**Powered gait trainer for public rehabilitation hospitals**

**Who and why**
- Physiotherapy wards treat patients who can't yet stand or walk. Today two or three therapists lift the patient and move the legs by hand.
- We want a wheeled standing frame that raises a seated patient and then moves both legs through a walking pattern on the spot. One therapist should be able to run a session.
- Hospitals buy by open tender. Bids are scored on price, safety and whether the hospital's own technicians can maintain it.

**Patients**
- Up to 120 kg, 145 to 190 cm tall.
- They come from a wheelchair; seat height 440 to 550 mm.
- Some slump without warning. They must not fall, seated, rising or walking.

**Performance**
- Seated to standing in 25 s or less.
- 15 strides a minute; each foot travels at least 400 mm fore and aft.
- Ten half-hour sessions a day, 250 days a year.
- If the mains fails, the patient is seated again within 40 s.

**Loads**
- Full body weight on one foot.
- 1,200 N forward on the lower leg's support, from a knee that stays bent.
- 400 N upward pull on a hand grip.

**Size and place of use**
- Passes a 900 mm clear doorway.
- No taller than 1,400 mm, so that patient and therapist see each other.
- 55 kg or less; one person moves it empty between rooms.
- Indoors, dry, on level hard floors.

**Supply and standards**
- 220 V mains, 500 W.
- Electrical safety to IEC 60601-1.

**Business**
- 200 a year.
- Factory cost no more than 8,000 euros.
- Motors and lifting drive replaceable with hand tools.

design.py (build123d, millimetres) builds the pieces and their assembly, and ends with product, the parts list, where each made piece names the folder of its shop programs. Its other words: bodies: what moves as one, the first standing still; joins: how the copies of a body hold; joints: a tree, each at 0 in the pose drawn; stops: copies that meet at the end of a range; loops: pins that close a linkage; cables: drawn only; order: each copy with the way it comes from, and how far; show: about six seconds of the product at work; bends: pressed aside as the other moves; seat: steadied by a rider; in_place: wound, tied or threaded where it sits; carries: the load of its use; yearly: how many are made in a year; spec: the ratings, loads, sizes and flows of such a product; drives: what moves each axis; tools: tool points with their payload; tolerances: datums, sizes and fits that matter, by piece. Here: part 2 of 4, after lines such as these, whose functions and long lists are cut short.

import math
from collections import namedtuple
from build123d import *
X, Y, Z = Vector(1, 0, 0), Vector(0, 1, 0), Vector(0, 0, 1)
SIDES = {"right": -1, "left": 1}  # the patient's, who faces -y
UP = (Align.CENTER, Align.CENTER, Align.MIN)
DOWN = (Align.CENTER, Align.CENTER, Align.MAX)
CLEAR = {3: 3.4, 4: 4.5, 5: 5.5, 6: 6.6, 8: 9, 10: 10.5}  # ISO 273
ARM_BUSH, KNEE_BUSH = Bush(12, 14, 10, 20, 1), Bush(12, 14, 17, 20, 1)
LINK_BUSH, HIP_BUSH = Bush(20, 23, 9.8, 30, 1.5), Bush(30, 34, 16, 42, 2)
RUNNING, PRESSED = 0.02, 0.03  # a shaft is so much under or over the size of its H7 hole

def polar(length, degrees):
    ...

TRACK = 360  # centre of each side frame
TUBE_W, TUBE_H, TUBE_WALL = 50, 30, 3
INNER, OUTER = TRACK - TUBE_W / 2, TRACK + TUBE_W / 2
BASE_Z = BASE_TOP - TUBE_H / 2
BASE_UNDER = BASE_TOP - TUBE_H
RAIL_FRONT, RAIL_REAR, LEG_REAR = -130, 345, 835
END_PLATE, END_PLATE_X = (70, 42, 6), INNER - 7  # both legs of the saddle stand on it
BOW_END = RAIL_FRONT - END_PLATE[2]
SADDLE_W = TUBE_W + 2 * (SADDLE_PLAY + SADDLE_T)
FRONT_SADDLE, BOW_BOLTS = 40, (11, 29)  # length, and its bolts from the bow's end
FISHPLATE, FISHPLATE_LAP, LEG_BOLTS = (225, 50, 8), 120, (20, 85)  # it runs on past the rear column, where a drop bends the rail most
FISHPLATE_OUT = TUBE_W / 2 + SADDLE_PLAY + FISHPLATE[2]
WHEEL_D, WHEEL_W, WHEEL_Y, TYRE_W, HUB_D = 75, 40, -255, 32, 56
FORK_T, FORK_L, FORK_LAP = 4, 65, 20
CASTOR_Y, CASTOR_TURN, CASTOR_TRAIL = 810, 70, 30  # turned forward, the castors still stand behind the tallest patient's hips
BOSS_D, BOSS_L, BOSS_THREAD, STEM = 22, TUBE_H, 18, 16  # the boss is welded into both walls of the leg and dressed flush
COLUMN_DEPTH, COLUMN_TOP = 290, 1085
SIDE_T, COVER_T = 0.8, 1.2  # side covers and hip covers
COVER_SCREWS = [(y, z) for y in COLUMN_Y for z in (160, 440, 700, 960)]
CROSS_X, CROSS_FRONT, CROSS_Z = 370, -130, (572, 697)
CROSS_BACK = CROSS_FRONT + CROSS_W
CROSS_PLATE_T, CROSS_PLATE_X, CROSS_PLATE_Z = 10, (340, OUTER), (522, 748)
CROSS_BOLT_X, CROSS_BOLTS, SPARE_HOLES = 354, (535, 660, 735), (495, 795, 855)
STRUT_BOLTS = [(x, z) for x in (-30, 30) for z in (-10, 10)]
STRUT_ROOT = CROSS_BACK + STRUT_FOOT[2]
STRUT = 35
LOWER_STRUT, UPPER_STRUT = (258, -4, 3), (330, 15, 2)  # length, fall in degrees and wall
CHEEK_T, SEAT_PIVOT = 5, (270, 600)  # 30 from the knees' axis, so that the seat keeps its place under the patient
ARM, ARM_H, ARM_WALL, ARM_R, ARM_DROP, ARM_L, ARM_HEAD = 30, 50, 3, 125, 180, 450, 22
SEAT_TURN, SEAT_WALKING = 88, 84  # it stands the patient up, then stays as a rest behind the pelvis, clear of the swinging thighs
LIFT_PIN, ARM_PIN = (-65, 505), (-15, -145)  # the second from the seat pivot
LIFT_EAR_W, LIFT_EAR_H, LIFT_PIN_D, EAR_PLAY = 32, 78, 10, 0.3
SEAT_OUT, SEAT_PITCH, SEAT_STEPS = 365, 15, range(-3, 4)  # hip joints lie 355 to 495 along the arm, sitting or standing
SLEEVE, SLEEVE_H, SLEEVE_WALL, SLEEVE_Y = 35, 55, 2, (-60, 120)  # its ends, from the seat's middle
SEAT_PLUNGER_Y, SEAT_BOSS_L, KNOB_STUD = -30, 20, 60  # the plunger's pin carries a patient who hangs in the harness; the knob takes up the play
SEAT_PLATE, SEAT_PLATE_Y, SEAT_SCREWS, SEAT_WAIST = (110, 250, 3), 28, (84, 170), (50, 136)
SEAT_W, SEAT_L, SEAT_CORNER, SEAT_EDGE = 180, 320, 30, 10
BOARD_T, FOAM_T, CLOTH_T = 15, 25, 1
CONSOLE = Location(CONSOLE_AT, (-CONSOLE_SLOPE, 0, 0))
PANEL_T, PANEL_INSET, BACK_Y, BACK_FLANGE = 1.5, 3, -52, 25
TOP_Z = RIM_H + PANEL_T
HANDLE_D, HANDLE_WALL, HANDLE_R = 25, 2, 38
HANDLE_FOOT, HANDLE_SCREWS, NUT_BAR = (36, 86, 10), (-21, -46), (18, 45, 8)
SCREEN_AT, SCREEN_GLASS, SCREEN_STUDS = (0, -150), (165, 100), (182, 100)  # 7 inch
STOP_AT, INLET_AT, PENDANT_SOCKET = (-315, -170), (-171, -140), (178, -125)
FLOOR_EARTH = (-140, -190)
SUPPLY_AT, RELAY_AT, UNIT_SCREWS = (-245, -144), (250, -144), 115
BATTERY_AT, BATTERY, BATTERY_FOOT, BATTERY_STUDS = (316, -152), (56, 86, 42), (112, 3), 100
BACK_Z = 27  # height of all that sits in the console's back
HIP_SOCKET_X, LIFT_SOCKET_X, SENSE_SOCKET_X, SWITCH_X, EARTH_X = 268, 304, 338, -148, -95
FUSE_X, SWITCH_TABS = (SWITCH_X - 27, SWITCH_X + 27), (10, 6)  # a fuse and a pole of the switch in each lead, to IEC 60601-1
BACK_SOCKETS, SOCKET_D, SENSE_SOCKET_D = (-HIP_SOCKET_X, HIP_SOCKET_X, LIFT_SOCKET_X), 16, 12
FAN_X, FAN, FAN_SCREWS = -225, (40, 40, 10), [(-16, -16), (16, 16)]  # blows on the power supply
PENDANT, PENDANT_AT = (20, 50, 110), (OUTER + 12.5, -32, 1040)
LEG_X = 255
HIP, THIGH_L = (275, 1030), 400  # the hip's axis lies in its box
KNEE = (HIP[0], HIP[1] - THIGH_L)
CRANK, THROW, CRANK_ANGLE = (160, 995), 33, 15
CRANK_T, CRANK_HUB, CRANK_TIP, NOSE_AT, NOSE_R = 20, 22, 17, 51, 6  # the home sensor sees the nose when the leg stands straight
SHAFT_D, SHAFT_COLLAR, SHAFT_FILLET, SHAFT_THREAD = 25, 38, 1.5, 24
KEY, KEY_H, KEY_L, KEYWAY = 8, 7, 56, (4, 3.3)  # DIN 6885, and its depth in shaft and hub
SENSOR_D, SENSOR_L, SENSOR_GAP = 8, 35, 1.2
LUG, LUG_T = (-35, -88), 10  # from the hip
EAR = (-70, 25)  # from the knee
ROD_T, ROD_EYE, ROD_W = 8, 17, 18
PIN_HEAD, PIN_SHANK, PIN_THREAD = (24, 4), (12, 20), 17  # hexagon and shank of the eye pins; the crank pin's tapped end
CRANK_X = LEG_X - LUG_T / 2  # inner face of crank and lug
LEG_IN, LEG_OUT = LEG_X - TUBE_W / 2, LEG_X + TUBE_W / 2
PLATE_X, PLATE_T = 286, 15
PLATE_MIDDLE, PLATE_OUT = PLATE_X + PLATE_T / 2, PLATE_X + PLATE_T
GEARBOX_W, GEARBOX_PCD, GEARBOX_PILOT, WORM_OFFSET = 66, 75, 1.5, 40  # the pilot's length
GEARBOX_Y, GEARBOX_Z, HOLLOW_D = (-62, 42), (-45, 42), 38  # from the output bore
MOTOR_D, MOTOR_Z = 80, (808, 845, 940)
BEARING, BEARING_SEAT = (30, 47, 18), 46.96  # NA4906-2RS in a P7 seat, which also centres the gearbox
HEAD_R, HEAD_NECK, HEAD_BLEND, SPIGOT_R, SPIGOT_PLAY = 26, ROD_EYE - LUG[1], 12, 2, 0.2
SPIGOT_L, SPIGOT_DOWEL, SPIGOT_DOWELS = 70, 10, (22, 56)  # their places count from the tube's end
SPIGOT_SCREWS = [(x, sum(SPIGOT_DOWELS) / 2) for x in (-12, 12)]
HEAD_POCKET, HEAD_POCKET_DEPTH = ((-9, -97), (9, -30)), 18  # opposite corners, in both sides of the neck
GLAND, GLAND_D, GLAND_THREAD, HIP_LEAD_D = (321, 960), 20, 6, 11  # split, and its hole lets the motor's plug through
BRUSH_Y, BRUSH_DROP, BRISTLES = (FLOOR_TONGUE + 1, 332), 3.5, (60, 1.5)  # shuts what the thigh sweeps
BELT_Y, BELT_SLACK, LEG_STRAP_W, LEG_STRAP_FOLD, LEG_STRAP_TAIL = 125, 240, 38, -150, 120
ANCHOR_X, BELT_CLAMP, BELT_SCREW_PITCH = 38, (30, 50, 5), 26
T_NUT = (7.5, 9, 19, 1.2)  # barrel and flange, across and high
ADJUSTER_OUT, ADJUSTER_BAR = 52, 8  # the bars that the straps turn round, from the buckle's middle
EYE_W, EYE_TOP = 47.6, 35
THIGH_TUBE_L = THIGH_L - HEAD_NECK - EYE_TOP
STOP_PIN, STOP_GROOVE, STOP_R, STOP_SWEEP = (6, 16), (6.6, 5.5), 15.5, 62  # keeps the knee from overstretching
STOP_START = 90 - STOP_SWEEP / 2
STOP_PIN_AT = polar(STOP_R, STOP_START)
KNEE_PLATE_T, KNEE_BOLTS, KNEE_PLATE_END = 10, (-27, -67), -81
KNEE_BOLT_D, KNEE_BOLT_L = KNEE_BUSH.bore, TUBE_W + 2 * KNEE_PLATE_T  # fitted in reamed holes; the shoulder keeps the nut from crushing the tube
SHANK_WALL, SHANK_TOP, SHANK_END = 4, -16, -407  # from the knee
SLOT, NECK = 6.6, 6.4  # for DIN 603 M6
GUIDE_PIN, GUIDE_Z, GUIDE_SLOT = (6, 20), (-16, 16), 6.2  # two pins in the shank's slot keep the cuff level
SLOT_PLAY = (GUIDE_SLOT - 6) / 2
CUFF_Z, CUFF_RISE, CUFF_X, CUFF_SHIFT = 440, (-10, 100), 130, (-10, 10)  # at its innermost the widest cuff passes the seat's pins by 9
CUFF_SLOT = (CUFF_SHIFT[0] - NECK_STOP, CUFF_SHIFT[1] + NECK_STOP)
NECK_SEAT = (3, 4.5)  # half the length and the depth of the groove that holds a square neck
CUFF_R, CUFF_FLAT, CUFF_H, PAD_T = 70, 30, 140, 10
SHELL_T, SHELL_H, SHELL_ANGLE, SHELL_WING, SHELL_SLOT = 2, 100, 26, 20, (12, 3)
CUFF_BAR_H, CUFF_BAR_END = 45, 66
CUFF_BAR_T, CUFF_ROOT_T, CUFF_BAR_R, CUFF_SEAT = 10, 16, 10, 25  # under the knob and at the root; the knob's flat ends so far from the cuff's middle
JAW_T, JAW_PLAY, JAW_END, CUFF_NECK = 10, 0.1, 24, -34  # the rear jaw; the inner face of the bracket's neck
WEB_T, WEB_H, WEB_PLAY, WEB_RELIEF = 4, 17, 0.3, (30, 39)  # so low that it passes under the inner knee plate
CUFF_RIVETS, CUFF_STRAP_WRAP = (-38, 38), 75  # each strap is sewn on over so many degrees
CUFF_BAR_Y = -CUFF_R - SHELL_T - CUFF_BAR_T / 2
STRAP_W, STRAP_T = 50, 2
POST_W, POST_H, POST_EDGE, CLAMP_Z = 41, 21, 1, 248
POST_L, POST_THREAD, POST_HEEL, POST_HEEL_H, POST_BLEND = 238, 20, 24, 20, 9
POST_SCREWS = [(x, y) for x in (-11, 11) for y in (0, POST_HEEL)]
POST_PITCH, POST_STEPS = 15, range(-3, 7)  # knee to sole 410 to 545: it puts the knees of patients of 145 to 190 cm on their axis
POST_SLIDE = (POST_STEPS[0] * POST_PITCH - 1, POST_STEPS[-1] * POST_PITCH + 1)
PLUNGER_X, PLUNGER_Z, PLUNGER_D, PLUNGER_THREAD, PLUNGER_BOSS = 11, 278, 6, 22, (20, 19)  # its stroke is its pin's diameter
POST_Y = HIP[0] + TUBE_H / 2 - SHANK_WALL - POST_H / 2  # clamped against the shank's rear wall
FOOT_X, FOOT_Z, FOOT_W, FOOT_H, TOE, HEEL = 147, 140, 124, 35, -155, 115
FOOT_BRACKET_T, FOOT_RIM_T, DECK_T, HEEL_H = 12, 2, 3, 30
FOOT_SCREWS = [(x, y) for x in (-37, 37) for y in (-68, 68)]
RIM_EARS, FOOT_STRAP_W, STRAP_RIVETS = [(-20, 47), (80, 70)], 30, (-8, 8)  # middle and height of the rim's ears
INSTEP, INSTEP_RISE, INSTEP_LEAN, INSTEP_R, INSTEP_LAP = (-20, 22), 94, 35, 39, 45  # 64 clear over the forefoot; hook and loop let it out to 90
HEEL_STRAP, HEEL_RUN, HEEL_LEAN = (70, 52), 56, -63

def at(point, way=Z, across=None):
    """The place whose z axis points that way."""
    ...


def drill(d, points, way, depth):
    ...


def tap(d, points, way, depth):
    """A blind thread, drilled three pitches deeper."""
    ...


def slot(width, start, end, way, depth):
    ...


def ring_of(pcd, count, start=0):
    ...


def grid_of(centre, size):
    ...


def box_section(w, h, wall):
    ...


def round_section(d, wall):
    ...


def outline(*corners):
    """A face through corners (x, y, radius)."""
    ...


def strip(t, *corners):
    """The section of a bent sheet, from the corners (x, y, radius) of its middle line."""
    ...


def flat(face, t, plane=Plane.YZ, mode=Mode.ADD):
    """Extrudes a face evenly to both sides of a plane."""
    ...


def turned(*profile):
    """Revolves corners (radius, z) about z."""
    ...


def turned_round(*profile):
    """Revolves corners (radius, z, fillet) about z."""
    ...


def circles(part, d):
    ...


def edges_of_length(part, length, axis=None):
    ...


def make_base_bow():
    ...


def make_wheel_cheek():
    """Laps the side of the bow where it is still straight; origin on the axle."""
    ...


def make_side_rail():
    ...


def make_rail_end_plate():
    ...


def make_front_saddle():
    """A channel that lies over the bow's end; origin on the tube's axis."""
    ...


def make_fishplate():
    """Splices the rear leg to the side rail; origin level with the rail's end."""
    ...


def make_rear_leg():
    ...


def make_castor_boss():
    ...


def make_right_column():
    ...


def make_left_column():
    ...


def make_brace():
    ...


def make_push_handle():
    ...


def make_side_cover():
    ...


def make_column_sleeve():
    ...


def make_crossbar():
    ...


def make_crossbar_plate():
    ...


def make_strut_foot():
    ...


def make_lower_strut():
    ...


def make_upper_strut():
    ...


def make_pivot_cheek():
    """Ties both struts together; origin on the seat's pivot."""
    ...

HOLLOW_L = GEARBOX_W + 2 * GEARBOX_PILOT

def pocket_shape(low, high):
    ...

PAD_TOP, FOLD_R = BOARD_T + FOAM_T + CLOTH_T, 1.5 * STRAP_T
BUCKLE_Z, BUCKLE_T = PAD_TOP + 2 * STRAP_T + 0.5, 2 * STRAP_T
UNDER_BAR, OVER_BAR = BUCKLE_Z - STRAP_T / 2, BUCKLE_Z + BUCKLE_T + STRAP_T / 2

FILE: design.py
def make_leg_strap():
    under, rear, lying = -SEAT_PLATE[2] - 1.5 * STRAP_T, (SEAT_L + STRAP_T) / 2, PAD_TOP + STRAP_T / 2
    bar, r, fold = BELT_Y - ADJUSTER_OUT, FOLD_R, (OVER_BAR - lying) / 2
    with BuildPart() as strap:
        flat(strip(STRAP_T, (BELT_Y - STRAP_W / 2 - 5, under), (rear, under, 2 * r), (rear, lying, SEAT_EDGE), (LEG_STRAP_FOLD, lying, fold), (LEG_STRAP_FOLD, OVER_BAR, fold),
                   (bar + r, OVER_BAR, r), (bar + r, UNDER_BAR, r), (bar - LEG_STRAP_TAIL, UNDER_BAR)), LEG_STRAP_W)
        drill(CLEAR[6], [(0, BELT_Y + k * BELT_SCREW_PITCH / 2, under - STRAP_T / 2) for k in (-1, 1)], Z, STRAP_T)
    return strap.part


def make_belt_clamp():
    w, h, t = BELT_CLAMP
    with BuildPart() as bar:
        with BuildSketch():
            RectangleRounded(w, h, 4)
            with GridLocations(0, BELT_SCREW_PITCH, 1, 2):
                Circle(CLEAR[6] / 2, mode=Mode.SUBTRACT)
        extrude(amount=t)
    return bar.part


# ---- Leg
SPIGOT = (TUBE_W - 2 * (TUBE_WALL + SPIGOT_PLAY), TUBE_H - 2 * (TUBE_WALL + SPIGOT_PLAY))
THIGH_ENDS = ((0, 1), (THIGH_TUBE_L, -1))
THIGH_SCREWS = [(x, end + way * z) for end, way in THIGH_ENDS for x, z in SPIGOT_SCREWS]
THIGH_DOWELS = [end + way * z for end, way in THIGH_ENDS for z in SPIGOT_DOWELS]


def spigot(root, way):
    """Plugs into the thigh tube; M6 screws draw it against the rear wall, and dowels carry the load."""
    with BuildPart() as plug:
        with BuildSketch(Plane((0, SPIGOT_PLAY, root), x_dir=X, z_dir=way)):
            RectangleRounded(*SPIGOT, SPIGOT_R)
        extrude(amount=SPIGOT_L)
        chamfer(plug.faces().sort_by(Axis((0, 0, 0), way))[-1].edges(), 1)
        drill(6, [Vector(x, TUBE_H / 2, root) + way * z for x, z in SPIGOT_SCREWS], -Y, TUBE_H)
        drill(SPIGOT_DOWEL, [Vector(-TUBE_W / 2, 0, root) + way * z for z in SPIGOT_DOWELS], X, TUBE_W)
    return plug.part


def head_profile(with_lug, length=HEAD_NECK):
    """The hip head from the side: boss and neck, with or without the rod's lug."""
    half = TUBE_H / 2
    with BuildSketch() as profile:
        Circle(HEAD_R)
        Rectangle(TUBE_H, length, align=(Align.CENTER, Align.MAX))
        fillet([v for v in profile.vertices() if -HEAD_R < v.Y < 0 and abs(abs(v.X) - half) < 1e-3], HEAD_BLEND)
        if with_lug:
            tip, low, high = LUG[0] - ROD_EYE, -HEAD_NECK, LUG[1] + ROD_EYE
            add(outline((0, low - 9, 0), (0, high + 28, 0), (-half, high + 28, 0), (-half, high + 10, HEAD_BLEND), (tip, high - 3, ROD_EYE - 1),
                        (tip, low, ROD_EYE - 1), (-half, low, 9), (-half, low - 9, 0)))
            Rectangle(4 * length, 2 * length, mode=Mode.INTERSECT)
    return profile.sketch


def make_hip_head():
    with BuildPart() as head:
        flat(head_profile(False), TUBE_W)
        flat(head_profile(True), LUG_T)
        add(spigot(-HEAD_NECK, -Z))
        for s in SIDES.values():
            extrude(Pos(X=s * TUBE_W / 2) * pocket_shape(*HEAD_POCKET), HEAD_POCKET_DEPTH, dir=-s * X, mode=Mode.SUBTRACT)
        drill(HIP_BUSH.d, [(-TUBE_W / 2, 0, 0)], X, TUBE_W)
        chamfer(circles(head, HIP_BUSH.d), 0.5)
        drill(PIN_SHANK[0], [(-LUG_T / 2, *LUG)], X, LUG_T)
    return head.part


def make_thigh_tube():
    """One length for all: nothing ties the patient's thigh to it, and the harness is set to the pelvis."""
    with BuildPart() as tube:
        extrude(box_section(TUBE_W, TUBE_H, TUBE_WALL), THIGH_TUBE_L)
        drill(CLEAR[6], [(x, TUBE_H / 2, z) for x, z in THIGH_SCREWS], -Y, TUBE_WALL)
        drill(SPIGOT_DOWEL, [(-TUBE_W / 2, 0, z) for z in THIGH_DOWELS], X, TUBE_W)
    return tube.part


def eye_profile(top=EYE_TOP):
    """Round about the pivot, so that the gap to the shank stays 1 at every angle and nothing shuts on a finger."""
    half = TUBE_H / 2
    return outline((-half, top, 0), (-half, -half, half), (half, -half, half), (half, top, 0))


def stop_groove():
    """The stop pin runs in it, under the outer knee plate; it ends 1 degree past the straight leg."""
    with BuildSketch() as groove:
        with BuildLine() as middle:
            CenterArc((0, 0), STOP_R, STOP_START, STOP_SWEEP)
        SlotArc(middle.line.edge(), STOP_GROOVE[0])
    return groove.sketch


def make_knee_eye():
    with BuildPart() as eye:
        flat(eye_profile(), EYE_W)
        add(spigot(EYE_TOP, Z))
        for s in SIDES.values():  # one eye serves both legs
            flat(stop_groove(), 2 * STOP_GROOVE[1], Plane.YZ.offset(s * EYE_W / 2), Mode.SUBTRACT)
        drill(KNEE_BUSH.d, [(-EYE_W / 2, 0, 0)], X, EYE_W)
        chamfer(circles(eye, KNEE_BUSH.d), 0.5)
    return eye.part


def make_inner_knee_plate():
    t, (y, z) = KNEE_PLATE_T, EAR
    with BuildPart() as plate:
        flat(outline((18, KNEE_PLATE_END, 10), (18, 16, 17), (y - 17, z + 22, 16), (y - 17, z - 12, 16), (-18, -55, 20), (-18, KNEE_PLATE_END, 10)), t)
        drill(PIN_SHANK[0], [(-t / 2, y, z)], X, t)
        drill(KNEE_BOLT_D, [(-t / 2, 0, z) for z in (0, *KNEE_BOLTS)], X, t)
    return plate.part


def make_outer_knee_plate():
    t = KNEE_PLATE_T
    with BuildPart() as plate:
        flat(outline((16, KNEE_PLATE_END, 8), (16, 22, 8), (-16, 22, 8), (-16, KNEE_PLATE_END, 8)), t)
        drill(STOP_PIN[0], [(-t / 2, *STOP_PIN_AT)], X, t)
        drill(KNEE_BOLT_D, [(-t / 2, 0, z) for z in (0, *KNEE_BOLTS)], X, t)
    return plate.part


SHANK_SLOT = (CUFF_Z - KNEE[1] + CUFF_RISE[0] + SLOT_PLAY, CUFF_Z - KNEE[1] + CUFF_RISE[1] - SLOT_PLAY)
FRONT_SLOT = (SHANK_SLOT[0] + GUIDE_Z[0] - 0.5, SHANK_SLOT[1] + GUIDE_Z[1] + 0.5)
POST_SLOT = (CLAMP_Z - FOOT_Z + POST_SLIDE[0] + 0.5, CLAMP_Z - FOOT_Z + POST_SLIDE[1] - 0.5)
HEAD_SLOT_W, HEAD_SLOT = 13.4, (CLAMP_Z - KNEE[1] - 3, CLAMP_Z - KNEE[1] + 3)


def make_shank_tube():
    """Origin on the knee's axis."""
    front, clamp = -TUBE_H / 2, CLAMP_Z - KNEE[1]
    with BuildPart() as tube:
        extrude(Plane.XY.offset(SHANK_END) * box_section(TUBE_W, TUBE_H, SHANK_WALL), SHANK_TOP - SHANK_END)
        drill(KNEE_BOLT_D, [(-TUBE_W / 2, 0, z) for z in KNEE_BOLTS], X, TUBE_W)
        slot(GUIDE_SLOT, (0, front, FRONT_SLOT[0]), (0, front, FRONT_SLOT[1]), Y, SHANK_WALL)
        slot(GUIDE_SLOT, (0, -front, SHANK_SLOT[0]), (0, -front, SHANK_SLOT[1]), -Y, SHANK_WALL)
        slot(HEAD_SLOT_W, (0, front, HEAD_SLOT[0]), (0, front, HEAD_SLOT[1]), Y, SHANK_WALL)  # holds the clamp bolt's hexagon
        drill(CLEAR[8], [(0, -front, clamp)], -Y, SHANK_WALL)
        drill(CLEAR[10], [(PLUNGER_X, -front, PLUNGER_Z - KNEE[1])], -Y, SHANK_WALL)
    return tube.part


def plunger_boss(length):
    with BuildPart() as boss:
        Cylinder(PLUNGER_BOSS[0] / 2, length, align=UP)
        chamfer(boss.edges().filter_by(GeomType.CIRCLE), 0.5)
        drill(10, [(0, 0, 0)], Z, length)  # M10
    return boss.part


def make_plunger_boss():
    return plunger_boss(PLUNGER_BOSS[1])


def post_profile():
    front, rear = -POST_H / 2, POST_H / 2
    return outline((front, 0, 0), (rear + POST_HEEL, 0, 0), (rear + POST_HEEL, POST_HEEL_H, 4), (rear, POST_HEEL_H, POST_BLEND), (rear, POST_L, 2), (front, POST_L, 2))


def make_foot_post():
    """The plunger's pin carries the patient; the clamp takes up the play."""
    with BuildPart() as post:
        flat(post_profile(), POST_W)
        chamfer(post.faces().filter_by(Axis.X).edges(), POST_EDGE)
        slot(CLEAR[8], (0, -POST_H / 2, POST_SLOT[0]), (0, -POST_H / 2, POST_SLOT[1]), Y, POST_H)
        drill(PLUNGER_D + 0.2, [(PLUNGER_X, -POST_H / 2, PLUNGER_Z - FOOT_Z + k * POST_PITCH) for k in POST_STEPS], Y, POST_H)
        tap(8, POST_SCREWS, Z, POST_THREAD)
    return post.part


def make_foot_bracket():
    """A fork under the deck's four pillars. Origin under the post; the foot lies toward -x."""
    foot, t = FOOT_X - LEG_X, FOOT_BRACKET_T
    end, rear = foot + FOOT_SCREWS[0][0] - 10, POST_HEEL + 13
    with BuildPart() as bracket:
        flat(outline((23, -18, 4), (23, rear, 4), (-13, rear, 8), (-28, 80, 8), (end, 80, 8), (end, -80, 8), (-28, -80, 8), (-6, -18, 8)), t, Plane.XY)
        flat(outline((foot + 40, -54, 15), (foot + 40, 54, 15), (end, 54, 0), (end, -54, 0)), t, Plane.XY, Mode.SUBTRACT)
        drill(5, [(foot + x, y, -t / 2) for x, y in FOOT_SCREWS], Z, t)  # M5
        drill(CLEAR[8], [(x, y, -t / 2) for x, y in POST_SCREWS], Z, t)
    return bracket.part


FOOT_RIVETS = [(y + polar(k, lean)[0], z + polar(k, lean)[1]) for (y, z), lean in ((INSTEP, INSTEP_LEAN), (HEEL_STRAP, HEEL_LEAN)) for k in STRAP_RIVETS]


def make_foot_rim():
    """A band round the toe, which rises at the sides to take the straps."""
    r = (FOOT_W - FOOT_RIM_T) / 2
    toe, (front, low), (rear, high) = TOE + FOOT_RIM_T / 2, *RIM_EARS
    with BuildPart() as rim:
        extrude(strip(FOOT_RIM_T, (-r, HEEL), (-r, toe, r), (r, toe, r), (r, HEEL)), high, dir=Z)
        flat(outline((TOE - 1, FOOT_H, 0), (front - 55, FOOT_H, 8), (front - 45, low, 8), (rear - 50, low, 12), (rear - 32, high, 8),
                     (HEEL, high, 8), (HEEL, high - 18, 0), (HEEL + 5, high - 18, 0), (HEEL + 5, high + 12, 0), (TOE - 1, high + 12, 0)), FOOT_W + 2, mode=Mode.SUBTRACT)
        drill(4.3, [(-FOOT_W / 2, y, z) for y, z in FOOT_RIVETS], X, FOOT_W)
    return rim.part


def make_foot_deck():
    r, z, heel = FOOT_W / 2 - FOOT_RIM_T - 0.1, FOOT_H - DECK_T / 2, HEEL - DECK_T / 2
    toe = TOE + FOOT_RIM_T + 0.1
    with BuildPart() as deck:
        flat(strip(DECK_T, (TOE, z), (heel, z, 5.5), (heel, FOOT_H + HEEL_H)), 2 * r)
        extrude(outline((-r, HEEL + 5, 0), (-r, toe, r), (r, toe, r), (r, HEEL + 5, 0)), FOOT_H + HEEL_H, dir=Z, mode=Mode.INTERSECT)
        drill(CLEAR[5], [(x, y, FOOT_H) for x, y in FOOT_SCREWS], -Z, DECK_T)
    return deck.part


def strap_loop(start, end, rise, r, foot=-10):
    """Webbing that rises at x = start and comes down at x = end, to z = foot; origin between the rim's rivets."""
    with BuildPart() as strap:
        flat(strip(STRAP_T, (start, -10), (start, rise, r), (end, rise, r), (end, foot)), FOOT_STRAP_W, Plane.XZ)
        drill(4.1, [(-FOOT_W, y, 0) for y in STRAP_RIVETS], X, 2 * FOOT_W)
    return strap.part


STRAP_X = (FOOT_W + STRAP_T) / 2


def make_foot_strap():
    """The loop tape, which lies on the foot."""
    return strap_loop(STRAP_X, STRAP_T - STRAP_X, INSTEP_RISE, INSTEP_R, INSTEP_LAP)


def make_strap_tail():
    """The hook tape, which is pulled over it."""
    return strap_loop(-STRAP_X, STRAP_X + STRAP_T, INSTEP_RISE + STRAP_T, INSTEP_R + STRAP_T, INSTEP_LAP)


def make_heel_strap():
    return strap_loop(STRAP_X, -STRAP_X, HEEL_RUN, 8)


def cuff_bracket_plan():
    end, seat, back = CUFF_BAR_END - LEG_X, CUFF_X - LEG_X + CUFF_SEAT, CUFF_BAR_Y + CUFF_BAR_T / 2
    front, rear, web, corner = -TUBE_H / 2, TUBE_H / 2 + JAW_PLAY, -TUBE_W / 2 - WEB_PLAY, SHANK_WALL + 1
    t, r = CUFF_ROOT_T, CUFF_BAR_R
    return outline((end, back, 3), (end, back - CUFF_BAR_T, 3), (seat, back - CUFF_BAR_T, 40), (CUFF_NECK + t, back - t - 3, r + t),
                   (CUFF_NECK + t, front - t, r), (JAW_END, front - t, r), (JAW_END, front, 1), (web, front, corner), (web, rear, corner),
                   (JAW_END, rear, 1), (JAW_END, rear + JAW_T, 6), (web - WEB_T, rear + JAW_T, 6), (web - WEB_T, -8, 40), (CUFF_NECK, -28, 40), (CUFF_NECK, back, r))


def web_relief():
    with BuildSketch() as relief:
        with Locations((SHANK_WALL + 1 - TUBE_W / 2, 0)):
            RectangleRounded(*WEB_RELIEF, SHANK_WALL + 1, align=(Align.MAX, Align.CENTER))
    return relief.sketch


def make_cuff_bracket():
    """A fork that slides on the shank, on whose axis its origin lies; one bolt draws both jaws shut. The cuff lies toward -x."""
    cuff, front, jaw = CUFF_X - LEG_X, CUFF_BAR_Y - CUFF_BAR_T / 2, -TUBE_H / 2 - CUFF_ROOT_T
    with BuildPart() as bracket:
        flat(cuff_bracket_plan(), CUFF_BAR_H, Plane.XY)
        for s in (-1, 1):
            flat(web_relief(), CUFF_BAR_H - WEB_H, Plane.XY.offset(s * CUFF_BAR_H / 2), Mode.SUBTRACT)
        drill(SLOT, [(0, jaw, 0)], Y, 2 * TUBE_H)
        slot(SLOT, (0, jaw, -NECK_SEAT[0]), (0, jaw, NECK_SEAT[0]), Y, NECK_SEAT[1])
        drill(GUIDE_PIN[0], [(0, jaw, z) for z in GUIDE_Z], Y, CUFF_ROOT_T)
        slot(SLOT, *((cuff + x, front, 0) for x in CUFF_SLOT), Y, CUFF_BAR_T)
    return bracket.part


def make_cuff_shell():
    r = CUFF_R + SHELL_T / 2
    reach = r * math.tan(math.radians(SHELL_ANGLE / 2))
    x, (run, rise) = CUFF_FLAT / 2 + reach, polar(reach + SHELL_WING, SHELL_ANGLE)
    with BuildPart() as shell:
        flat(strip(SHELL_T, (-x - run, rise - r), (-x, -r, r), (x, -r, r), (x + run, rise - r)), SHELL_H, Plane.XY)
        fillet(edges_of_length(shell, SHELL_T), 10)
        with Locations((0, -r, 0)):
            Box(SLOT, SHELL_T, SLOT, mode=Mode.SUBTRACT)
        drill(4.2, [(0, -CUFF_R, z) for z in CUFF_RIVETS], -Y, SHELL_T)
        for s in (-1, 1):
            wing = Vector(polar(1, 90 - s * (90 - SHELL_ANGLE)))
            middle = Vector(s * (x + run), rise - r) - wing * (SHELL_WING / 2 + 2)
            with BuildSketch(Plane(middle, x_dir=wing, z_dir=wing.cross(Z))):
                with Locations(*[(0, z) for z in CUFF_RIVETS]):
                    SlotOverall(*SHELL_SLOT)
            extrude(amount=SHELL_T, both=True, mode=Mode.SUBTRACT)
    return shell.part


def cuff_wrap(outside, t):
    """Goes round the thickest calf, and opens at the back; only on a thinner one is it shifted inward."""
    r = outside - t / 2
    x = CUFF_FLAT / 2 + r
    with BuildPart() as wrap:
        flat(strip(t, (-1, r), (-x, r, r), (-x, -r, r), (x, -r, r), (x, r, r), (1, r)), CUFF_H, Plane.XY)
        drill(17, [(0, -outside, 0)], Y, t)  # sinks the bolt's head
    return wrap.part


def make_cuff_pad():
    return cuff_wrap(CUFF_R - CLOTH_T, PAD_T)


def make_cuff_cover():
    with BuildPart() as cover:
        add(cuff_wrap(CUFF_R, CLOTH_T))
        drill(4.1, [(0, -CUFF_R, z) for z in CUFF_RIVETS], Y, CLOTH_T)
    return cover.part


def make_cuff_strap():
    """Half of the strap behind the calf."""
    r = CUFF_R + STRAP_T / 2
    (x, y), reach = polar(r, 90 - CUFF_STRAP_WRAP), r * math.tan(math.radians(CUFF_STRAP_WRAP / 2))
    with BuildPart() as strap:
        flat(strip(STRAP_T, (CUFF_FLAT / 2 + x, y), (CUFF_FLAT / 2 + reach, r, r), (2, r)), STRAP_W, Plane.XY)
    return strap.part


# ---- Standard parts
BUTTON_HEAD = {3: (5.7, 1.65), 4: (7.6, 2.2), 5: (9.5, 2.75), 6: (10.5, 3.3), 8: (14, 4.4), 10: (17.5, 5.5)}  # ISO 7380
CAP_HEAD = {6: (10, 5), 8: (13, 6)}  # ISO 4762: across, and its key
HEXAGON = {3: (5.5, 2.4), 4: (7, 3.2), 6: (10, 5.2), 8: (13, 6.8), 10: (16, 8.4), 12: (18, 10.8)}  # ISO 4032
WASHERS = {8: (8.4, 16, 1.6), 10: (10.5, 20, 2), 12: (13, 24, 2.5)}  # ISO 7089
WIDE_WASHERS = {8: (8.4, 24, 2), 10: (10.5, 30, 2.5)}  # ISO 7093
CASE_PIN, KNEE_BOLT = (LIFT_PIN_D, 16, 7, 8, 13), (KNEE_BOLT_D, 18, 3, 10, 12)  # shoulder, the head across and high, the thread and its length
CLIPS = {10: (8, 16, 1), 12: (9, 18.5, 1.1)}  # DIN 6799 for each pin: groove, outside, thickness
CLIP_PLAY = 0.3


def hexagon(flats, z0, z1, mode=Mode.ADD):
    with BuildSketch(Plane.XY.offset(z0)) as plan:
        RegularPolygon(flats / 2, 6, major_radius=False)
    extrude(plan.sketch, z1 - z0, mode=mode)


def make_button_screw(d, length):
    head, high = BUTTON_HEAD[d]
    with BuildPart() as screw:
        turned((0, -length), (0.4 * d, -length), (d / 2, 0.1 * d - length), (d / 2, 0), (head / 2, 0), (head / 2, 0.15 * high),
               (0.45 * head, 0.4 * high), (0.2 * head, high), (0, high))
        hexagon(0.6 * d, 0.4 * high, high, Mode.SUBTRACT)
    return screw.part


def make_cap_screw(d, length):
    head, key = CAP_HEAD[d]
    with BuildPart() as screw:
        turned((0, -length), (0.4 * d, -length), (d / 2, 0.1 * d - length), (d / 2, 0), (head / 2, 0), (head / 2, 0.9 * d), (0.45 * head, d), (0, d))
        hexagon(key, 0.45 * d, d, Mode.SUBTRACT)
    return screw.part


def make_clevis_pin(d, grip):
    r, (groove, _, t), start = d / 2 - 0.015, CLIPS[d], -grip - CLIP_PLAY
    end = start - t - 0.05
    with BuildPart() as pin:
        turned((0, end - 2), (r - 0.7, end - 2), (r, end - 1.3), (r, end), (groove / 2, end), (groove / 2, start), (r, start), (r, 0),
               (d / 2 + 3, 0), (d / 2 + 3, 2), (d / 2 + 2, 3), (0, 3))
    return pin.part


def make_clip(d):
    groove, outside, t = CLIPS[d]
    with BuildPart() as clip:
        with BuildSketch():
            Circle(outside / 2)
            Circle(groove / 2, mode=Mode.SUBTRACT)
            Rectangle(outside, 0.85 * groove, align=(Align.MIN, Align.CENTER), mode=Mode.SUBTRACT)
        extrude(amount=t)
    return clip.part


def make_shoulder_screw(length, d, head, high, m, threaded):
    r, end = d / 2 - 0.015, length + threaded
    with BuildPart() as screw:
        turned((0, -end), (m / 2 - 1, -end), (m / 2, 1 - end), (m / 2, -length), (r - 0.3, -length), (r, 0.3 - length), (r, 0),
               (head / 2, 0), (head / 2, high - 1), (head / 2 - 1, high), (0, high))
        hexagon(d / 2, 0.4 * high, high, Mode.SUBTRACT)
    return screw.part


def make_tapping_screw(d, length):
    with BuildPart() as screw:
        turned((0, -length), (0.1 * d, -length), (d / 2, 0.8 * d - length), (d / 2, 0), (0.95 * d, 0), (0.95 * d, 0.48 * d), (0.63 * d, 0.82 * d), (0, 0.82 * d))
    return screw.part


def make_carriage_bolt(length):
    with BuildPart() as bolt:
        turned((0, -length), (2.5, -length), (3, 0.5 - length), (3, 0), (8, 0), (8, 0.8), (5.5, 2.6), (2, 3.5), (0, 3.5))
        Box(NECK, NECK, 4, align=DOWN)
    return bolt.part


def make_hexagon_bolt(d, length):
    with BuildPart() as bolt:
        turned((0, -length), (0.4 * d, -length), (d / 2, 0.1 * d - length), (d / 2, 0), (0, 0))
        hexagon(HEXAGON[d][0], 0, 0.66 * d)
    return bolt.part


def make_nut(d, high=None, flats=None):
    with BuildPart() as nut:
        hexagon(flats or HEXAGON[d][0], 0, high or HEXAGON[d][1])
        Hole(d / 2)
    return nut.part


def make_lock_nut(d):
    flats, high = HEXAGON[d]
    with BuildPart() as nut:
        hexagon(flats, 0, high)
        with Locations((0, 0, high)):
            Cone(0.47 * flats, 0.4 * flats, 0.3 * d, align=UP)
        Hole(d / 2)
    return nut.part


def make_cap_nut(d):
    flats = HEXAGON[d][0]
    with BuildPart() as nut:
        Cylinder(0.475 * flats, 2 * d, align=UP)
        fillet(nut.edges().sort_by(Axis.Z)[-1], 0.45 * flats)
        hexagon(flats, 0, 0.8 * d)
        drill(d, [(0, 0, 0)], Z, 1.2 * d)
    return nut.part


def make_ring(bore, outside, high):
    with BuildPart() as ring:
        turned((bore / 2, 0), (outside / 2, 0), (outside / 2, high), (bore / 2, high))
    return ring.part


def make_pin(d, z0, z1):
    with BuildPart() as pin:
        turned((0, z0), (d / 2, z0), (d / 2, z1), (0, z1))
    return pin.part


def make_dowel(d, length):
    with BuildPart() as dowel:
        Cylinder(d / 2, length, align=UP)
        chamfer(dowel.edges().filter_by(GeomType.CIRCLE), d / 10)
    return dowel.part


def make_rivet(grip):
    with BuildPart() as rivet:
        turned((0, -grip - 2.4), (2, -grip - 1.8), (3.5, -grip), (2, -grip), (2, 0), (3.5, 0), (2, 1.8), (0, 2.4))
    return rivet.part


def make_bush(size):
    """Origin on the flange's free face."""
    r, bore, t = size.d / 2 + 0.02, size.bore / 2 + 0.02, size.flange_t  # s6 outside, for an H7 eye
    with BuildPart() as bush:
        turned((bore, 0.7 * t), (bore + 0.7 * t, 0), (size.flange / 2, 0), (size.flange / 2, t), (r, t), (r, size.length - 0.5), (r - 0.3, size.length), (bore, size.length))
    return bush.part


def make_key():
    with BuildPart() as key:
        with BuildSketch():
            SlotOverall(KEY_L, KEY)
        extrude(amount=KEY_H)
    return key.part


def make_foot_pillar():
    high = FOOT_H - DECK_T
    with BuildPart() as pillar:
        hexagon(8, 0, high)
        Cylinder(2.5, 7, align=DOWN)
        drill(5, [(0, 0, high)], -Z, 12)
    return pillar.part

def make_tube_cap(w, h, wall):
    with BuildPart() as cap:
        with BuildSketch():
            RectangleRounded(w, h, wall + 1)
        extrude(amount=2)
        chamfer(cap.edges().group_by(Axis.Z)[-1], 1)
        extrude(box_section(w - 2 * wall + 0.08, h - 2 * wall + 0.08, 1.5), -9)
    return cap.part


def make_handle_cap():
    r, inside = HANDLE_D / 2, HANDLE_D / 2 - HANDLE_WALL + 0.05
    with BuildPart() as cap:
        turned((0, 0), (inside - 1.5, 0), (inside - 1.5, -10), (inside, -10), (inside, 0), (r, 0), (r, 1), (r - 1, 2), (0, 2))
    return cap.part


def make_clamp_lever(d):
    """The arm points along x."""
    with BuildPart() as lever:
        turned((0, 0), (7, 0), (7, 8), (9, 10), (9, 22), (6, 25), (0, 25))
        flat(outline((0, 12, 0), (20, 16, 10), (46, 22, 2), (46, 28, 2), (0, 23, 0)), 9, Plane.XZ)
        drill(d, [(0, 0, 0)], Z, 19)
    return lever.part


def make_plunger_body():
    """Origin under the hexagon."""
    with BuildPart() as body:
        turned((0, -PLUNGER_THREAD), (4.5, -PLUNGER_THREAD), (5, 0.5 - PLUNGER_THREAD), (5, 0), (0, 0))
        hexagon(12, 0, 8)
        Hole(PLUNGER_D / 2 + 0.03)
        drill(7.6, [(0, 0, -10)], Z, PLUNGER_D + 3)
    return body.part


def make_plunger_pin():
    r, tip = PLUNGER_D / 2 - 0.02, -PLUNGER_THREAD - PLUNGER_D
    with BuildPart() as pin:
        turned((0, tip), (r - 0.5, tip), (r, tip + 0.5), (r, -10), (3.7, -10), (3.7, -7), (r, -7), (r, 8), (6, 8), (6, 15), (9, 18), (9, 21), (7, 23), (0, 23))
    return pin.part


def make_wing_knob():
    with BuildPart() as knob:
        Cylinder(8, 18, align=UP)
        with BuildSketch(Plane.XY.offset(8)):
            SlotOverall(40, 10)
        extrude(amount=12)
        drill(6, [(0, 0, 0)], Z, 16)
    return knob.part


def make_star_knob():
    with BuildPart() as knob:
        turned((0, -KNOB_STUD), (3.4, -KNOB_STUD), (4, 0.6 - KNOB_STUD), (4, 0), (9, 0), (9, 10), (20, 13), (20, 22), (17, 25), (0, 25))
        drill(12, [(x, y, 5) for x, y in ring_of(45, 6)], Z, 20)
    return knob.part


def make_buckle():
    with BuildPart() as buckle:
        with BuildSketch():
            RectangleRounded(44, STRAP_W + 8, 5)
            with Locations((-16, 0), (16, 0)):
                SlotOverall(STRAP_W + 1, 4, rotation=90, mode=Mode.SUBTRACT)
        extrude(amount=6)
    return buckle.part


def make_t_nut():
    """Origin under the flange."""
    barrel, length, flange, t = T_NUT
    with BuildPart() as nut:  # without its prongs
        turned((3, -length), (barrel / 2, -length), (barrel / 2, 0), (flange / 2, 0), (flange / 2, t), (3, t))
    return nut.part


# ---- Bought units
def make_belt_buckle():
    """The belt's tongues lie along x, and those of the leg straps toward -y."""
    out, belt, opening = ADJUSTER_OUT + ADJUSTER_BAR, STRAP_W / 2 + 5, 3 * STRAP_T
    with BuildPart() as buckle:  # lock, tongues and adjusters are drawn as one
        with BuildSketch():
            RectangleRounded(2 * out, 2 * belt, 4)
            with Locations(*[(s * ANCHOR_X, -out) for s in (-1, 1)]):
                RectangleRounded(LEG_STRAP_W + 10, out - belt + 10, 4, align=(Align.CENTER, Align.MIN))
            for s in (-1, 1):
                with Locations((s * (ADJUSTER_OUT - opening / 2), 0)):
                    RectangleRounded(opening, STRAP_W + 2, 1, mode=Mode.SUBTRACT)
                with Locations((s * ANCHOR_X, opening / 2 - ADJUSTER_OUT)):
                    RectangleRounded(LEG_STRAP_W + 2, opening, 1, mode=Mode.SUBTRACT)
        extrude(amount=BUCKLE_T)
        turned((0, 0), (belt - 2, 0), (belt - 2, 14), (belt - 5, 17), (14, 17), (14, 15), (0, 15))
    return buckle.part


def make_wheel(width, bore):
    with BuildPart() as wheel:
        Cylinder(WHEEL_D / 2, width)
        fillet(wheel.edges().filter_by(GeomType.CIRCLE), width / 4)
        for s in (-1, 1):
            extrude(Plane.XY.offset(s * width / 2) * round_section(WHEEL_D - 24, 12), -3 * s, mode=Mode.SUBTRACT)
        Hole(bore / 2)
    return wheel.part


def make_front_wheel():
    """The crowned tyre."""
    with BuildPart() as tyre:
        turned_round((HUB_D / 2, -TYRE_W / 2), (WHEEL_D / 2, -TYRE_W / 2, 8), (WHEEL_D / 2, TYRE_W / 2, 8), (HUB_D / 2, TYRE_W / 2))
    return tyre.part


def make_wheel_hub():
    half = [(7.55, WHEEL_W / 2), (13, WHEEL_W / 2), (14, TYRE_W / 2 - 3), (HUB_D / 2 - 4, TYRE_W / 2 - 3), (HUB_D / 2 - 3, TYRE_W / 2 + 1), (HUB_D / 2, TYRE_W / 2 + 1)]
    with BuildPart() as hub:
        turned(*[(r, -z) for r, z in half], *reversed(half))
    return hub.part


def make_castor_stem():
    with BuildPart() as stem:
        turned((0, -27), (6, -27), (6, -10), (18, -10), (18, -5), (0, -5))
        hexagon(19, -5, 0)
        Cylinder(5, STEM, align=UP)
    return stem.part


def make_castor_fork():
    """Origin under the leg."""
    y, z = CASTOR_TRAIL, WHEEL_D / 2 - BASE_UNDER
    with BuildPart() as fork:  # axle and brake pedal are one with the fork
        flat(outline((-20, -12, 4), (-20, -36, 20), (y - 14, z - 18, 14), (y + 22, z - 18, 18), (y + 26, -20, 10), (10, -12, 10)), 36)
        drill(WHEEL_D + 3, [(-13, y, z)], X, 26)
        turned((0, -28), (20, -28), (20, -10), (0, -10))
        flat(outline((y + 15, -27, 0), (y + 50, -22, 1), (y + 50, -16, 1), (y + 15, -21, 0)), 28)
        with Locations(at((0, y, z), X)):
            Cylinder(4, 36)
        with Locations(*[at((s * 18, y, z), s * X) for s in (-1, 1)]):
            Cone(16, 13, 2, align=UP)  # axle caps
        drill(12.1, [(0, 0, -10)], -Z, 17.2)
    return fork.part


MOTOR_SOCKET, SENSOR_SOCKET = (0, GEARBOX_Y[0], GLAND[1] - CRANK[1]), (0, GEARBOX_Y[1], -25)


def make_gearmotor():
    """Worm gearbox, first stage, motor and encoder cap; origin in the middle of the output bore."""
    bottom, seam, top = (z - CRANK[1] for z in MOTOR_Z)
    (front, rear), (low, high), r = GEARBOX_Y, GEARBOX_Z, MOTOR_D / 2
    with BuildPart() as case:
        flat(outline((front, low, 2), (rear, low, 10), (rear, high, 10), (front, high, 14)), GEARBOX_W)
        with Locations(at((0, 0, 0), X)):
            Cylinder(BEARING_SEAT / 2 - RUNNING, HOLLOW_L)
        with BuildPart(mode=Mode.PRIVATE) as can:
            turned((0, bottom + 10), (9, bottom + 10), (9, bottom), (r - 4, bottom), (r, bottom + 4), (r, seam - 1), (r - 1, seam), (r, seam + 1),
                   (r, top), (22, top), (22, low), (0, low))
            hexagon(8, bottom + 1, bottom + 10)  # the motor's tail, at which a socket wrench winds the leg home
        with Locations((0, -WORM_OFFSET, 0)):
            add(can.part)
        with Locations(at((0, -WORM_OFFSET, bottom + 24), X)):
            Cylinder(8, MOTOR_D + 5)  # brush caps
        for d, length, place in ((15, 8, at(MOTOR_SOCKET, -Y)), (8, 13, at(SENSOR_SOCKET, Y))):
            with Locations(place):
                Cylinder(d / 2, length, align=UP)
        drill(HOLLOW_D + 0.1, [(-GEARBOX_W, 0, 0)], X, 2 * GEARBOX_W)
        for s in (-1, 1):
            drill(6, [(s * GEARBOX_W / 2, y, z) for y, z in ring_of(GEARBOX_PCD, 4, 45)], -s * X, 13)
    return case.part


def make_gearmotor_shaft():
    """The hollow output shaft; its keyway lies along x."""
    r = SHAFT_D / 2
    with BuildPart() as shaft:
        turned((r + 1, 0), (HOLLOW_D / 2, 0), (HOLLOW_D / 2, HOLLOW_L), (r, HOLLOW_L), (r, 1))
        Box(r + KEYWAY[1], KEY, HOLLOW_L, align=(Align.MIN, Align.CENTER, Align.MIN), mode=Mode.SUBTRACT)
    return shaft.part


LIFT_END = (SEAT_PIVOT[0] + ARM_PIN[0], SEAT_PIVOT[1] + ARM_PIN[1])
LIFT_L = math.dist(LIFT_PIN, LIFT_END)
LIFT_MOTOR, LIFT_MOTOR_R = (26, 54), 35  # the motor's place across and along the actuator


def stroke_for(seat_turn):
    pin = Vector(0, *ARM_PIN).rotate(Axis.X, seat_turn) + Vector(0, *SEAT_PIVOT)
    return math.floor(math.dist(LIFT_PIN, (pin.Y, pin.Z)) - LIFT_L)


STROKE, WALKING = stroke_for(SEAT_TURN), stroke_for(SEAT_WALKING)


def make_actuator_case():
    """Origin on the rear eye, the tube along y."""
    with BuildPart() as case:
        flat(outline((-13, -13, 13), (30, -13, 0), (30, 13, 0), (-13, 13, 13)), STRUT - 1)
        for r, start, end in ((26, 24, 84), (19, 84, LIFT_L - 40)):  # worm wheel's housing and guide tube
            with Locations(at((0, start, 0), Y)):
                Cylinder(r, end - start, align=UP)
        r = LIFT_MOTOR_R
        with BuildPart(mode=Mode.PRIVATE) as motor:
            turned((0, -112), (7, -112), (11, -104), (r - 5, -104), (r, -99), (r, -25), (r - 1, -24), (r, -23), (r, 14), (r - 8, 22), (0, 22))
        with Locations(LIFT_MOTOR):
            add(motor.part)
        drill(24.1, [(0, 104, 0)], Y, LIFT_L)
        drill(LIFT_PIN_D + 0.1, [(-STRUT / 2, 0, 0)], X, STRUT)
    return case.part


def make_actuator_rod():
    with BuildPart() as tube:
        with Locations(at((0, 104, 0), Y)):
            Cylinder(12, LIFT_L - 104, align=UP)
        with Locations(at((0, LIFT_L, 0), X)):
            Cylinder(13, ARM - 1)
        drill(LIFT_PIN_D + 0.1, [(-ARM / 2, LIFT_L, 0)], X, ARM)
    return tube.part


def make_socket(d):
    """A round panel socket; the panel's face is at z = 0."""
    with BuildPart() as socket:
        turned((0, -8), (d / 2, -8), (d / 2, 0), (d / 2 + 2, 0), (d / 2 + 2, 2), (d / 2 - 0.5, 2), (d / 2 - 0.5, 10), (0, 10))
    return socket.part


def make_plug(d=SOCKET_D):
    r = d / 2
    with BuildPart() as plug:
        turned((0, 8), (r - 0.5, 8), (r - 0.5, 0.5), (r + 1.5, 0.5), (r + 1.5, 10), (r, 11), (r, 20), (r - 2.5, 26), (0, 26))
    return plug.part


def make_angled_plug():
    with BuildPart() as plug:
        turned((0, 8), (7.5, 8), (7.5, 0.5), (9, 0.5), (9, 22), (7, 24), (0, 24))
        with Locations(at((0, 0, 18), X)):
            Cylinder(4, 18, align=UP)
    return plug.part


def make_inlet():
    with BuildPart() as inlet:
        with BuildSketch():
            RectangleRounded(26, 26, 3)
        extrude(amount=7)
        turned((0, -14), (10, -14), (10, 14), (11.5, 14), (11.5, 17), (9, 17), (9, 24), (0, 24))
    return inlet.part


def make_inlet_cap():
    with BuildPart() as cap:
        Cylinder(12.5, 27, align=UP)
        fillet(cap.edges().sort_by(Axis.Z)[-1], 11)
        chamfer(cap.edges().sort_by(Axis.Z)[0], 2.5)
        drill(18, [(0, 0, 0)], Z, 7)
    return cap.part


def make_gland():
    r, bore = GLAND_D / 2, HIP_LEAD_D / 2
    with BuildPart() as gland:  # its two halves are drawn as one
        turned((bore, -GLAND_THREAD), (r, -GLAND_THREAD), (r, 0), (r - 0.4, 0), (r - 0.4, 5.5), (r + 1.5, 5.5), (r + 1.5, 16), (r - 2, 22), (bore, 22))
        add(make_nut(HIP_LEAD_D, 3.5, 24))
    return gland.part


def make_fan():
    w, h, t = FAN
    with BuildPart() as fan:  # frame and rotor are drawn as one
        with BuildSketch():
            RectangleRounded(w, h, 3)
            with Locations(*grid_of((0, 0), (32, 32))):
                Circle(1.5, mode=Mode.SUBTRACT)
            Circle(w / 2 - 1.5, mode=Mode.SUBTRACT)
            Circle(10)
            Rectangle(w, 2)
            Rectangle(2, h)
        extrude(amount=t)
    return fan.part


def make_brush_holder():
    """Origin under the hip plate's outer face; the thigh lies toward -x."""
    with BuildPart() as holder:
        flat(outline((-PLATE_T, 0, 0), (-PLATE_T, -1.5, 0), (0, -1.5, 0), (0, -2 * BRUSH_DROP, 0), (8, -2 * BRUSH_DROP, 1), (8, 0, 1)), BRUSH_Y[1] - BRUSH_Y[0], Plane.XZ)
    return holder.part


def make_bristles():
    length, t = BRISTLES
    with BuildPart() as sheet:  # one sheet, with a gap where the thigh parts them
        with Locations((-length / 2, sum(BRUSH_Y) / 2)):
            Box(length, BRUSH_Y[1] - BRUSH_Y[0], t)
        with Locations((LEG_X - PLATE_OUT, HIP[0])):
            Box(TUBE_W + 1, TUBE_H + 1, t, mode=Mode.SUBTRACT)
    return sheet.part


def make_fuse_holder():
    with BuildPart() as holder:
        turned((0, -30), (5, -30), (5, -10), (6, -10), (6, 0), (7.5, 0), (7.5, 3), (6, 3), (6, 8), (0, 8))
    return holder.part


def make_rocker_switch():
    catch = -PANEL_T - 0.05
    with BuildPart() as switch:
        Box(19, 12.7, 11, align=DOWN)
        with GridLocations(*SWITCH_TABS, 2, 2):
            Box(4.8, 0.8, 18, align=DOWN)
        flat(outline((-10.1, catch, 0), (-9.5, -7, 0), (9.5, -7, 0), (10.1, catch, 0)), 4, Plane.XZ)  # its spring catches
        Box(21, 15, 2, align=UP)
        flat(outline((-8, 2, 0), (8, 2, 0), (8, 5, 0), (-8, 3, 0)), 10, Plane.XZ)
    return switch.part


def make_earth_tag():
    with BuildPart() as tag:
        with BuildSketch():
            SlotCenterPoint((0, 5), (0, 10), 8)
            Circle(4.3 / 2, mode=Mode.SUBTRACT)
        extrude(amount=0.8)
    return tag.part


def make_stop_button():
    with BuildPart() as button:
        turned((0, -32), (10, -32), (10, -14), (11, -14), (11, 0), (15, 0), (15, 10), (11, 10), (11, 18), (20, 18), (20, 25), (16, 30), (8, 32), (0, 32))
    return button.part


def make_screen():
    """Origin on the underside of the console's top."""
    w, h = SCREEN_GLASS
    with BuildPart() as screen:
        Box(w + 5, h + 6, 12, align=DOWN)
        Box(w + 27, h + 10, 3, align=DOWN)
        with BuildSketch():
            RectangleRounded(w, h, 1.5)
        extrude(amount=PANEL_T)
        drill(CLEAR[3], grid_of((0, 0), SCREEN_STUDS), -Z, 3)
    return screen.part


def console_unit(w, length, high, terminals):
    """A closed unit on the console's floor, with a terminal strip on one side."""
    with BuildPart() as unit:
        Box(w, 130, 8, align=UP)
        Box(w, length, high, align=UP)
        with Locations((terminals * (w / 2 + 4), 0, 21)):
            Box(8, length - 18, 14)
        drill(4, [(0, k * UNIT_SCREWS / 2, 0) for k in (-1, 1)], Z, 8)
    return unit.part


def make_power_supply():
    return console_unit(86, 130, 43, 1)


def make_stop_relay():
    return console_unit(44, 90, 36, -1)


def make_battery():
    length, t = BATTERY_FOOT
    with BuildPart() as battery:
        Box(*BATTERY, align=UP)
        fillet(battery.edges().group_by(Axis.Z)[-1], 3)
        Box(BATTERY[0], length, t, align=UP)
        drill(CLEAR[4], [(0, k * BATTERY_STUDS / 2, 0) for k in (-1, 1)], Z, t)
    return battery.part


def make_pendant():
    t, w, high = PENDANT
    with BuildPart() as pendant:
        Box(t, w, high, align=UP)
        fillet(pendant.edges(), 4)
        Cylinder(4, 12, align=DOWN)
        with Locations(*[at((t / 2, y, 36 + 15 * k), X) for y in (-11, 11) for k in range(5)]):
            Cylinder(5, 1, align=UP)
    return pendant.part


# ---- Places
def outward(s, x, y, z):
    return at((s * x, y, z), s * X)


def inward(s, x, y, z):
    return at((s * x, y, z), -s * X)


def beside(s, x, y=0, z=0, turn=0):
    return Location((s * x, y, z), (turn, 0, 0))


def flipped(s, about):
    """The half turn that makes a left piece serve on the right."""
    return Location((0, 0, 0), about, 90 - 90 * s)


def castor(s):
    return beside(s, TRACK, CASTOR_Y, BASE_UNDER) * Rot(Z=s * CASTOR_TURN)


def castor_axle(s):
    return castor(s) * at((0, CASTOR_TRAIL, WHEEL_D / 2 - BASE_UNDER), X)


def plunger(s, rise=PLUNGER_BOSS[1]):
    return at((s * LEG_X + PLUNGER_X, SHANK_REAR + rise, PLUNGER_Z), Y)


def slope(a, b):
    return math.degrees(math.atan2(b[1] - a[1], b[0] - a[0]))


def on_back(x, depth=0, way=Y):
    return CONSOLE * at((x, BACK_Y - depth, BACK_Z), way, X)


def crankshaft(s, x=CRANK_X):
    return at((s * x, *CRANK), s * X, KEY_WAY)


def pin_groove(half, pin):
    """On a clevis pin whose head lies at x = half; the clip opens to the front."""
    return at((-half - CLIP_PLAY - 0.02, *pin), -X, -Y)


def on_foot(s, strap, lean):
    return beside(s, FOOT_X, POST_Y + strap[0], FOOT_Z + strap[1], lean) * flipped(s, Z)


BOTH = tuple(SIDES.values())
GEARBOX_X = PLATE_OUT + GEARBOX_W / 2
HOLLOW_X, SENSOR_X = PLATE_OUT - GEARBOX_PILOT, CRANK_X + CRANK_T + SENSOR_GAP
KEY_WAY = Vector(0, *polar(-1, CRANK_ANGLE))
ACTUATOR = Location((0, *LIFT_PIN), (slope(LIFT_PIN, LIFT_END), 0, 0))
SEAT_Y, ARM_Z = SEAT_PIVOT[0] + SEAT_OUT, SEAT_PIVOT[1] - ARM_DROP
SLEEVE_TOP = ARM_Z + ARM_H / 2 + SLEEVE_WALL
SEAT_UNDER = SLEEVE_TOP + SEAT_PLATE[2]
SEAT = Location((0, SEAT_Y, SEAT_UNDER))
CLAMP_UNDER = -SEAT_PLATE[2] - 2 * STRAP_T - BELT_CLAMP[2]
SEAT_PLUNGER = at((SLEEVE / 2 + SEAT_BOSS_L, SEAT_Y + SEAT_PLUNGER_Y, ARM_Z), X)
CHEEK_OUT, EAR_OUT = STRUT / 2 + CHEEK_T, ARM / 2 + CHEEK_T
SHANK_FRONT, SHANK_REAR = HIP[0] - TUBE_H / 2, HIP[0] + TUBE_H / 2
THIGH_FOOT = KNEE[1] + EYE_TOP
HANDLE_Z = TOP_Z + HANDLE_FOOT[2]
SHANK_IN, SHANK_OUT = LEG_IN - KNEE_PLATE_T, LEG_OUT + KNEE_PLATE_T
UNDER_POSTS = [at((s * LEG_X + x, POST_Y + y, FOOT_Z - FOOT_BRACKET_T), -Z) for s in BOTH for x, y in POST_SCREWS]
UNDER_CONSOLE = CONSOLE * at((*PENDANT_SOCKET, -PANEL_T), -Z, X)
EARTHS = [on_back(EARTH_X, PANEL_T, -Y), CONSOLE * Pos(FLOOR_EARTH)]

if __name__ == "__main__":
    button = {size: make_button_screw(*size) for size in ((3, 6), (4, 8), (4, 10), (5, 12), (6, 20), (6, 25), (6, 70), (8, 16), (8, 20), (8, 25), (8, 30),
                                                          (8, 45), (8, 50), (8, 80), (8, 90), (10, 25), (10, 70))}
    lock_nut = {d: make_lock_nut(d) for d in (6, 8, 10)}
    washer = {d: make_ring(*size) for d, size in WASHERS.items()}
    tapping, thin_nut, cap_nut, buckle = make_tapping_screw(3.5, 9.5), make_nut(12, 6), make_cap_nut(10), make_buckle()
    socket, plug, link_bush, knee_bolt = make_socket(SOCKET_D), make_plug(), make_bush(LINK_BUSH), make_shoulder_screw(KNEE_BOLT_L, *KNEE_BOLT)

    def many(piece, places):
        return [place * piece for place in places]

    def pair(piece, place):
        return [place(s) * piece for s in BOTH]

    assembly = Compound(children=[
        Location((0, 0, BASE_Z)) * make_base_bow(),  # Base bow-1
        *many(make_wheel_cheek(), [beside(s, x, WHEEL_Y, WHEEL_D / 2) for s in BOTH for x in (OUTER + FORK_T / 2, INNER - FORK_T / 2)]),  # Wheel cheek
        *pair(make_front_wheel(), lambda s: outward(s, TRACK, WHEEL_Y, WHEEL_D / 2)),  # Front wheel
        *pair(make_wheel_hub(), lambda s: outward(s, TRACK, WHEEL_Y, WHEEL_D / 2)),  # Wheel hub
        *pair(make_ring(10.2, 15, TUBE_W), lambda s: outward(s, INNER, WHEEL_Y, WHEEL_D / 2)),  # Wheel sleeve
        *pair(button[10, 70], lambda s: outward(s, OUTER + FORK_T, WHEEL_Y, WHEEL_D / 2)),  # Wheel bolt
        *pair(lock_nut[10], lambda s: inward(s, INNER - FORK_T, WHEEL_Y, WHEEL_D / 2)),  # Wheel nut
        *pair(make_side_rail(), lambda s: beside(s, TRACK, 0, BASE_Z)),  # Side rail
        *pair(make_rail_end_plate(), lambda s: beside(s, END_PLATE_X, (RAIL_FRONT + BOW_END) / 2, BASE_UNDER) * flipped(s, Z)),  # Rail end plate
        *pair(make_front_saddle(), lambda s: beside(s, TRACK, BOW_END, BASE_Z) * Rot(Z=180)),  # Front saddle
        *many(make_fishplate(), [beside(s, TRACK + k * (FISHPLATE_OUT - FISHPLATE[2] / 2), RAIL_REAR, BASE_Z) for s in BOTH for k in (1, -1)]),  # Fishplate
        *many(button[6, 70], [outward(s, TRACK + SADDLE_W / 2, BOW_END - y, BASE_Z) for s in BOTH for y in BOW_BOLTS]),  # Bow bolt
        *many(lock_nut[6], [inward(s, TRACK - SADDLE_W / 2, BOW_END - y, BASE_Z) for s in BOTH for y in BOW_BOLTS]),  # Bow nut
        *pair(make_rear_leg(), lambda s: beside(s, TRACK, RAIL_REAR, BASE_Z)),  # Rear leg
        *pair(make_castor_boss(), lambda s: beside(s, TRACK, CASTOR_Y, BASE_UNDER)),  # Castor boss
        *pair(make_tube_cap(TUBE_W, TUBE_H, TUBE_WALL), lambda s: at((s * TRACK, LEG_REAR, BASE_Z), Y, X)),  # Leg cap
        *many(button[8, 80], [outward(s, TRACK + FISHPLATE_OUT, RAIL_REAR + y, BASE_Z) for s in BOTH for y in LEG_BOLTS]),  # Leg bolt
        *many(lock_nut[8], [inward(s, TRACK - FISHPLATE_OUT, RAIL_REAR + y, BASE_Z) for s in BOTH for y in LEG_BOLTS]),  # Leg nut
        *pair(make_castor_stem(), lambda s: beside(s, TRACK, CASTOR_Y, BASE_UNDER)),  # Castor stem
        *pair(make_castor_fork(), castor),  # Castor fork
        *pair(make_wheel(24, 8.1), castor_axle),  # Castor wheel
        Location((-TRACK, 0, 0)) * make_right_column(),  # Right column-1
        Location((TRACK, 0, 0)) * make_left_column(),  # Left column-1
        *pair(make_brace(), lambda s: beside(s, TRACK)),  # Brace
        *pair(make_push_handle(), lambda s: beside(s, TRACK, COLUMN_DEPTH)),  # Push handle
        *pair(make_side_cover(), lambda s: beside(s, OUTER + SIDE_T / 2)),  # Side cover
        *many(tapping, [outward(s, OUTER + SIDE_T, y, z) for s in BOTH for y, z in COVER_SCREWS]),  # Cover screw

        *many(make_crossbar(), [Location((0, 0, z)) for z in CROSS_Z]),  # Crossbar
        *pair(make_crossbar_plate(), lambda s: beside(s, CROSS_BOLT_X, -CROSS_PLATE_T / 2) * flipped(s, Z)),  # Crossbar plate
        *many(make_column_sleeve(), [at((s * CROSS_BOLT_X, 0, z), Y) for s in BOTH for z in CROSS_BOLTS]),  # Column sleeve
        *many(button[8, 50], [at((s * CROSS_BOLT_X, -CROSS_PLATE_T, z), -Y) for s in BOTH for z in CROSS_BOLTS]),  # Crossbar bolt
        *many(lock_nut[8], [at((s * CROSS_BOLT_X, TUBE_H, z), Y) for s in BOTH for z in CROSS_BOLTS]),  # Crossbar nut
        *many(make_strut_foot(), [Location((0, CROSS_BACK, z)) for z in CROSS_Z]),  # Strut foot
        *many(button[8, 45], [at((x, CROSS_FRONT, bar + z), -Y) for bar in CROSS_Z for x, z in STRUT_BOLTS]),  # Strut bolt
        *many(lock_nut[8], [at((x, STRUT_ROOT, bar + z), Y, Z) for bar in CROSS_Z for x, z in STRUT_BOLTS]),  # Strut nut
        Location((0, STRUT_ROOT, CROSS_Z[0]), (-LOWER_STRUT[1], 0, 0)) * make_lower_strut(),  # Lower strut-1
        Location((0, STRUT_ROOT, CROSS_Z[1]), (-UPPER_STRUT[1], 0, 0)) * make_upper_strut(),  # Upper strut-1
        *pair(make_pivot_cheek(), lambda s: beside(s, (STRUT + CHEEK_T) / 2, *SEAT_PIVOT)),  # Pivot cheek
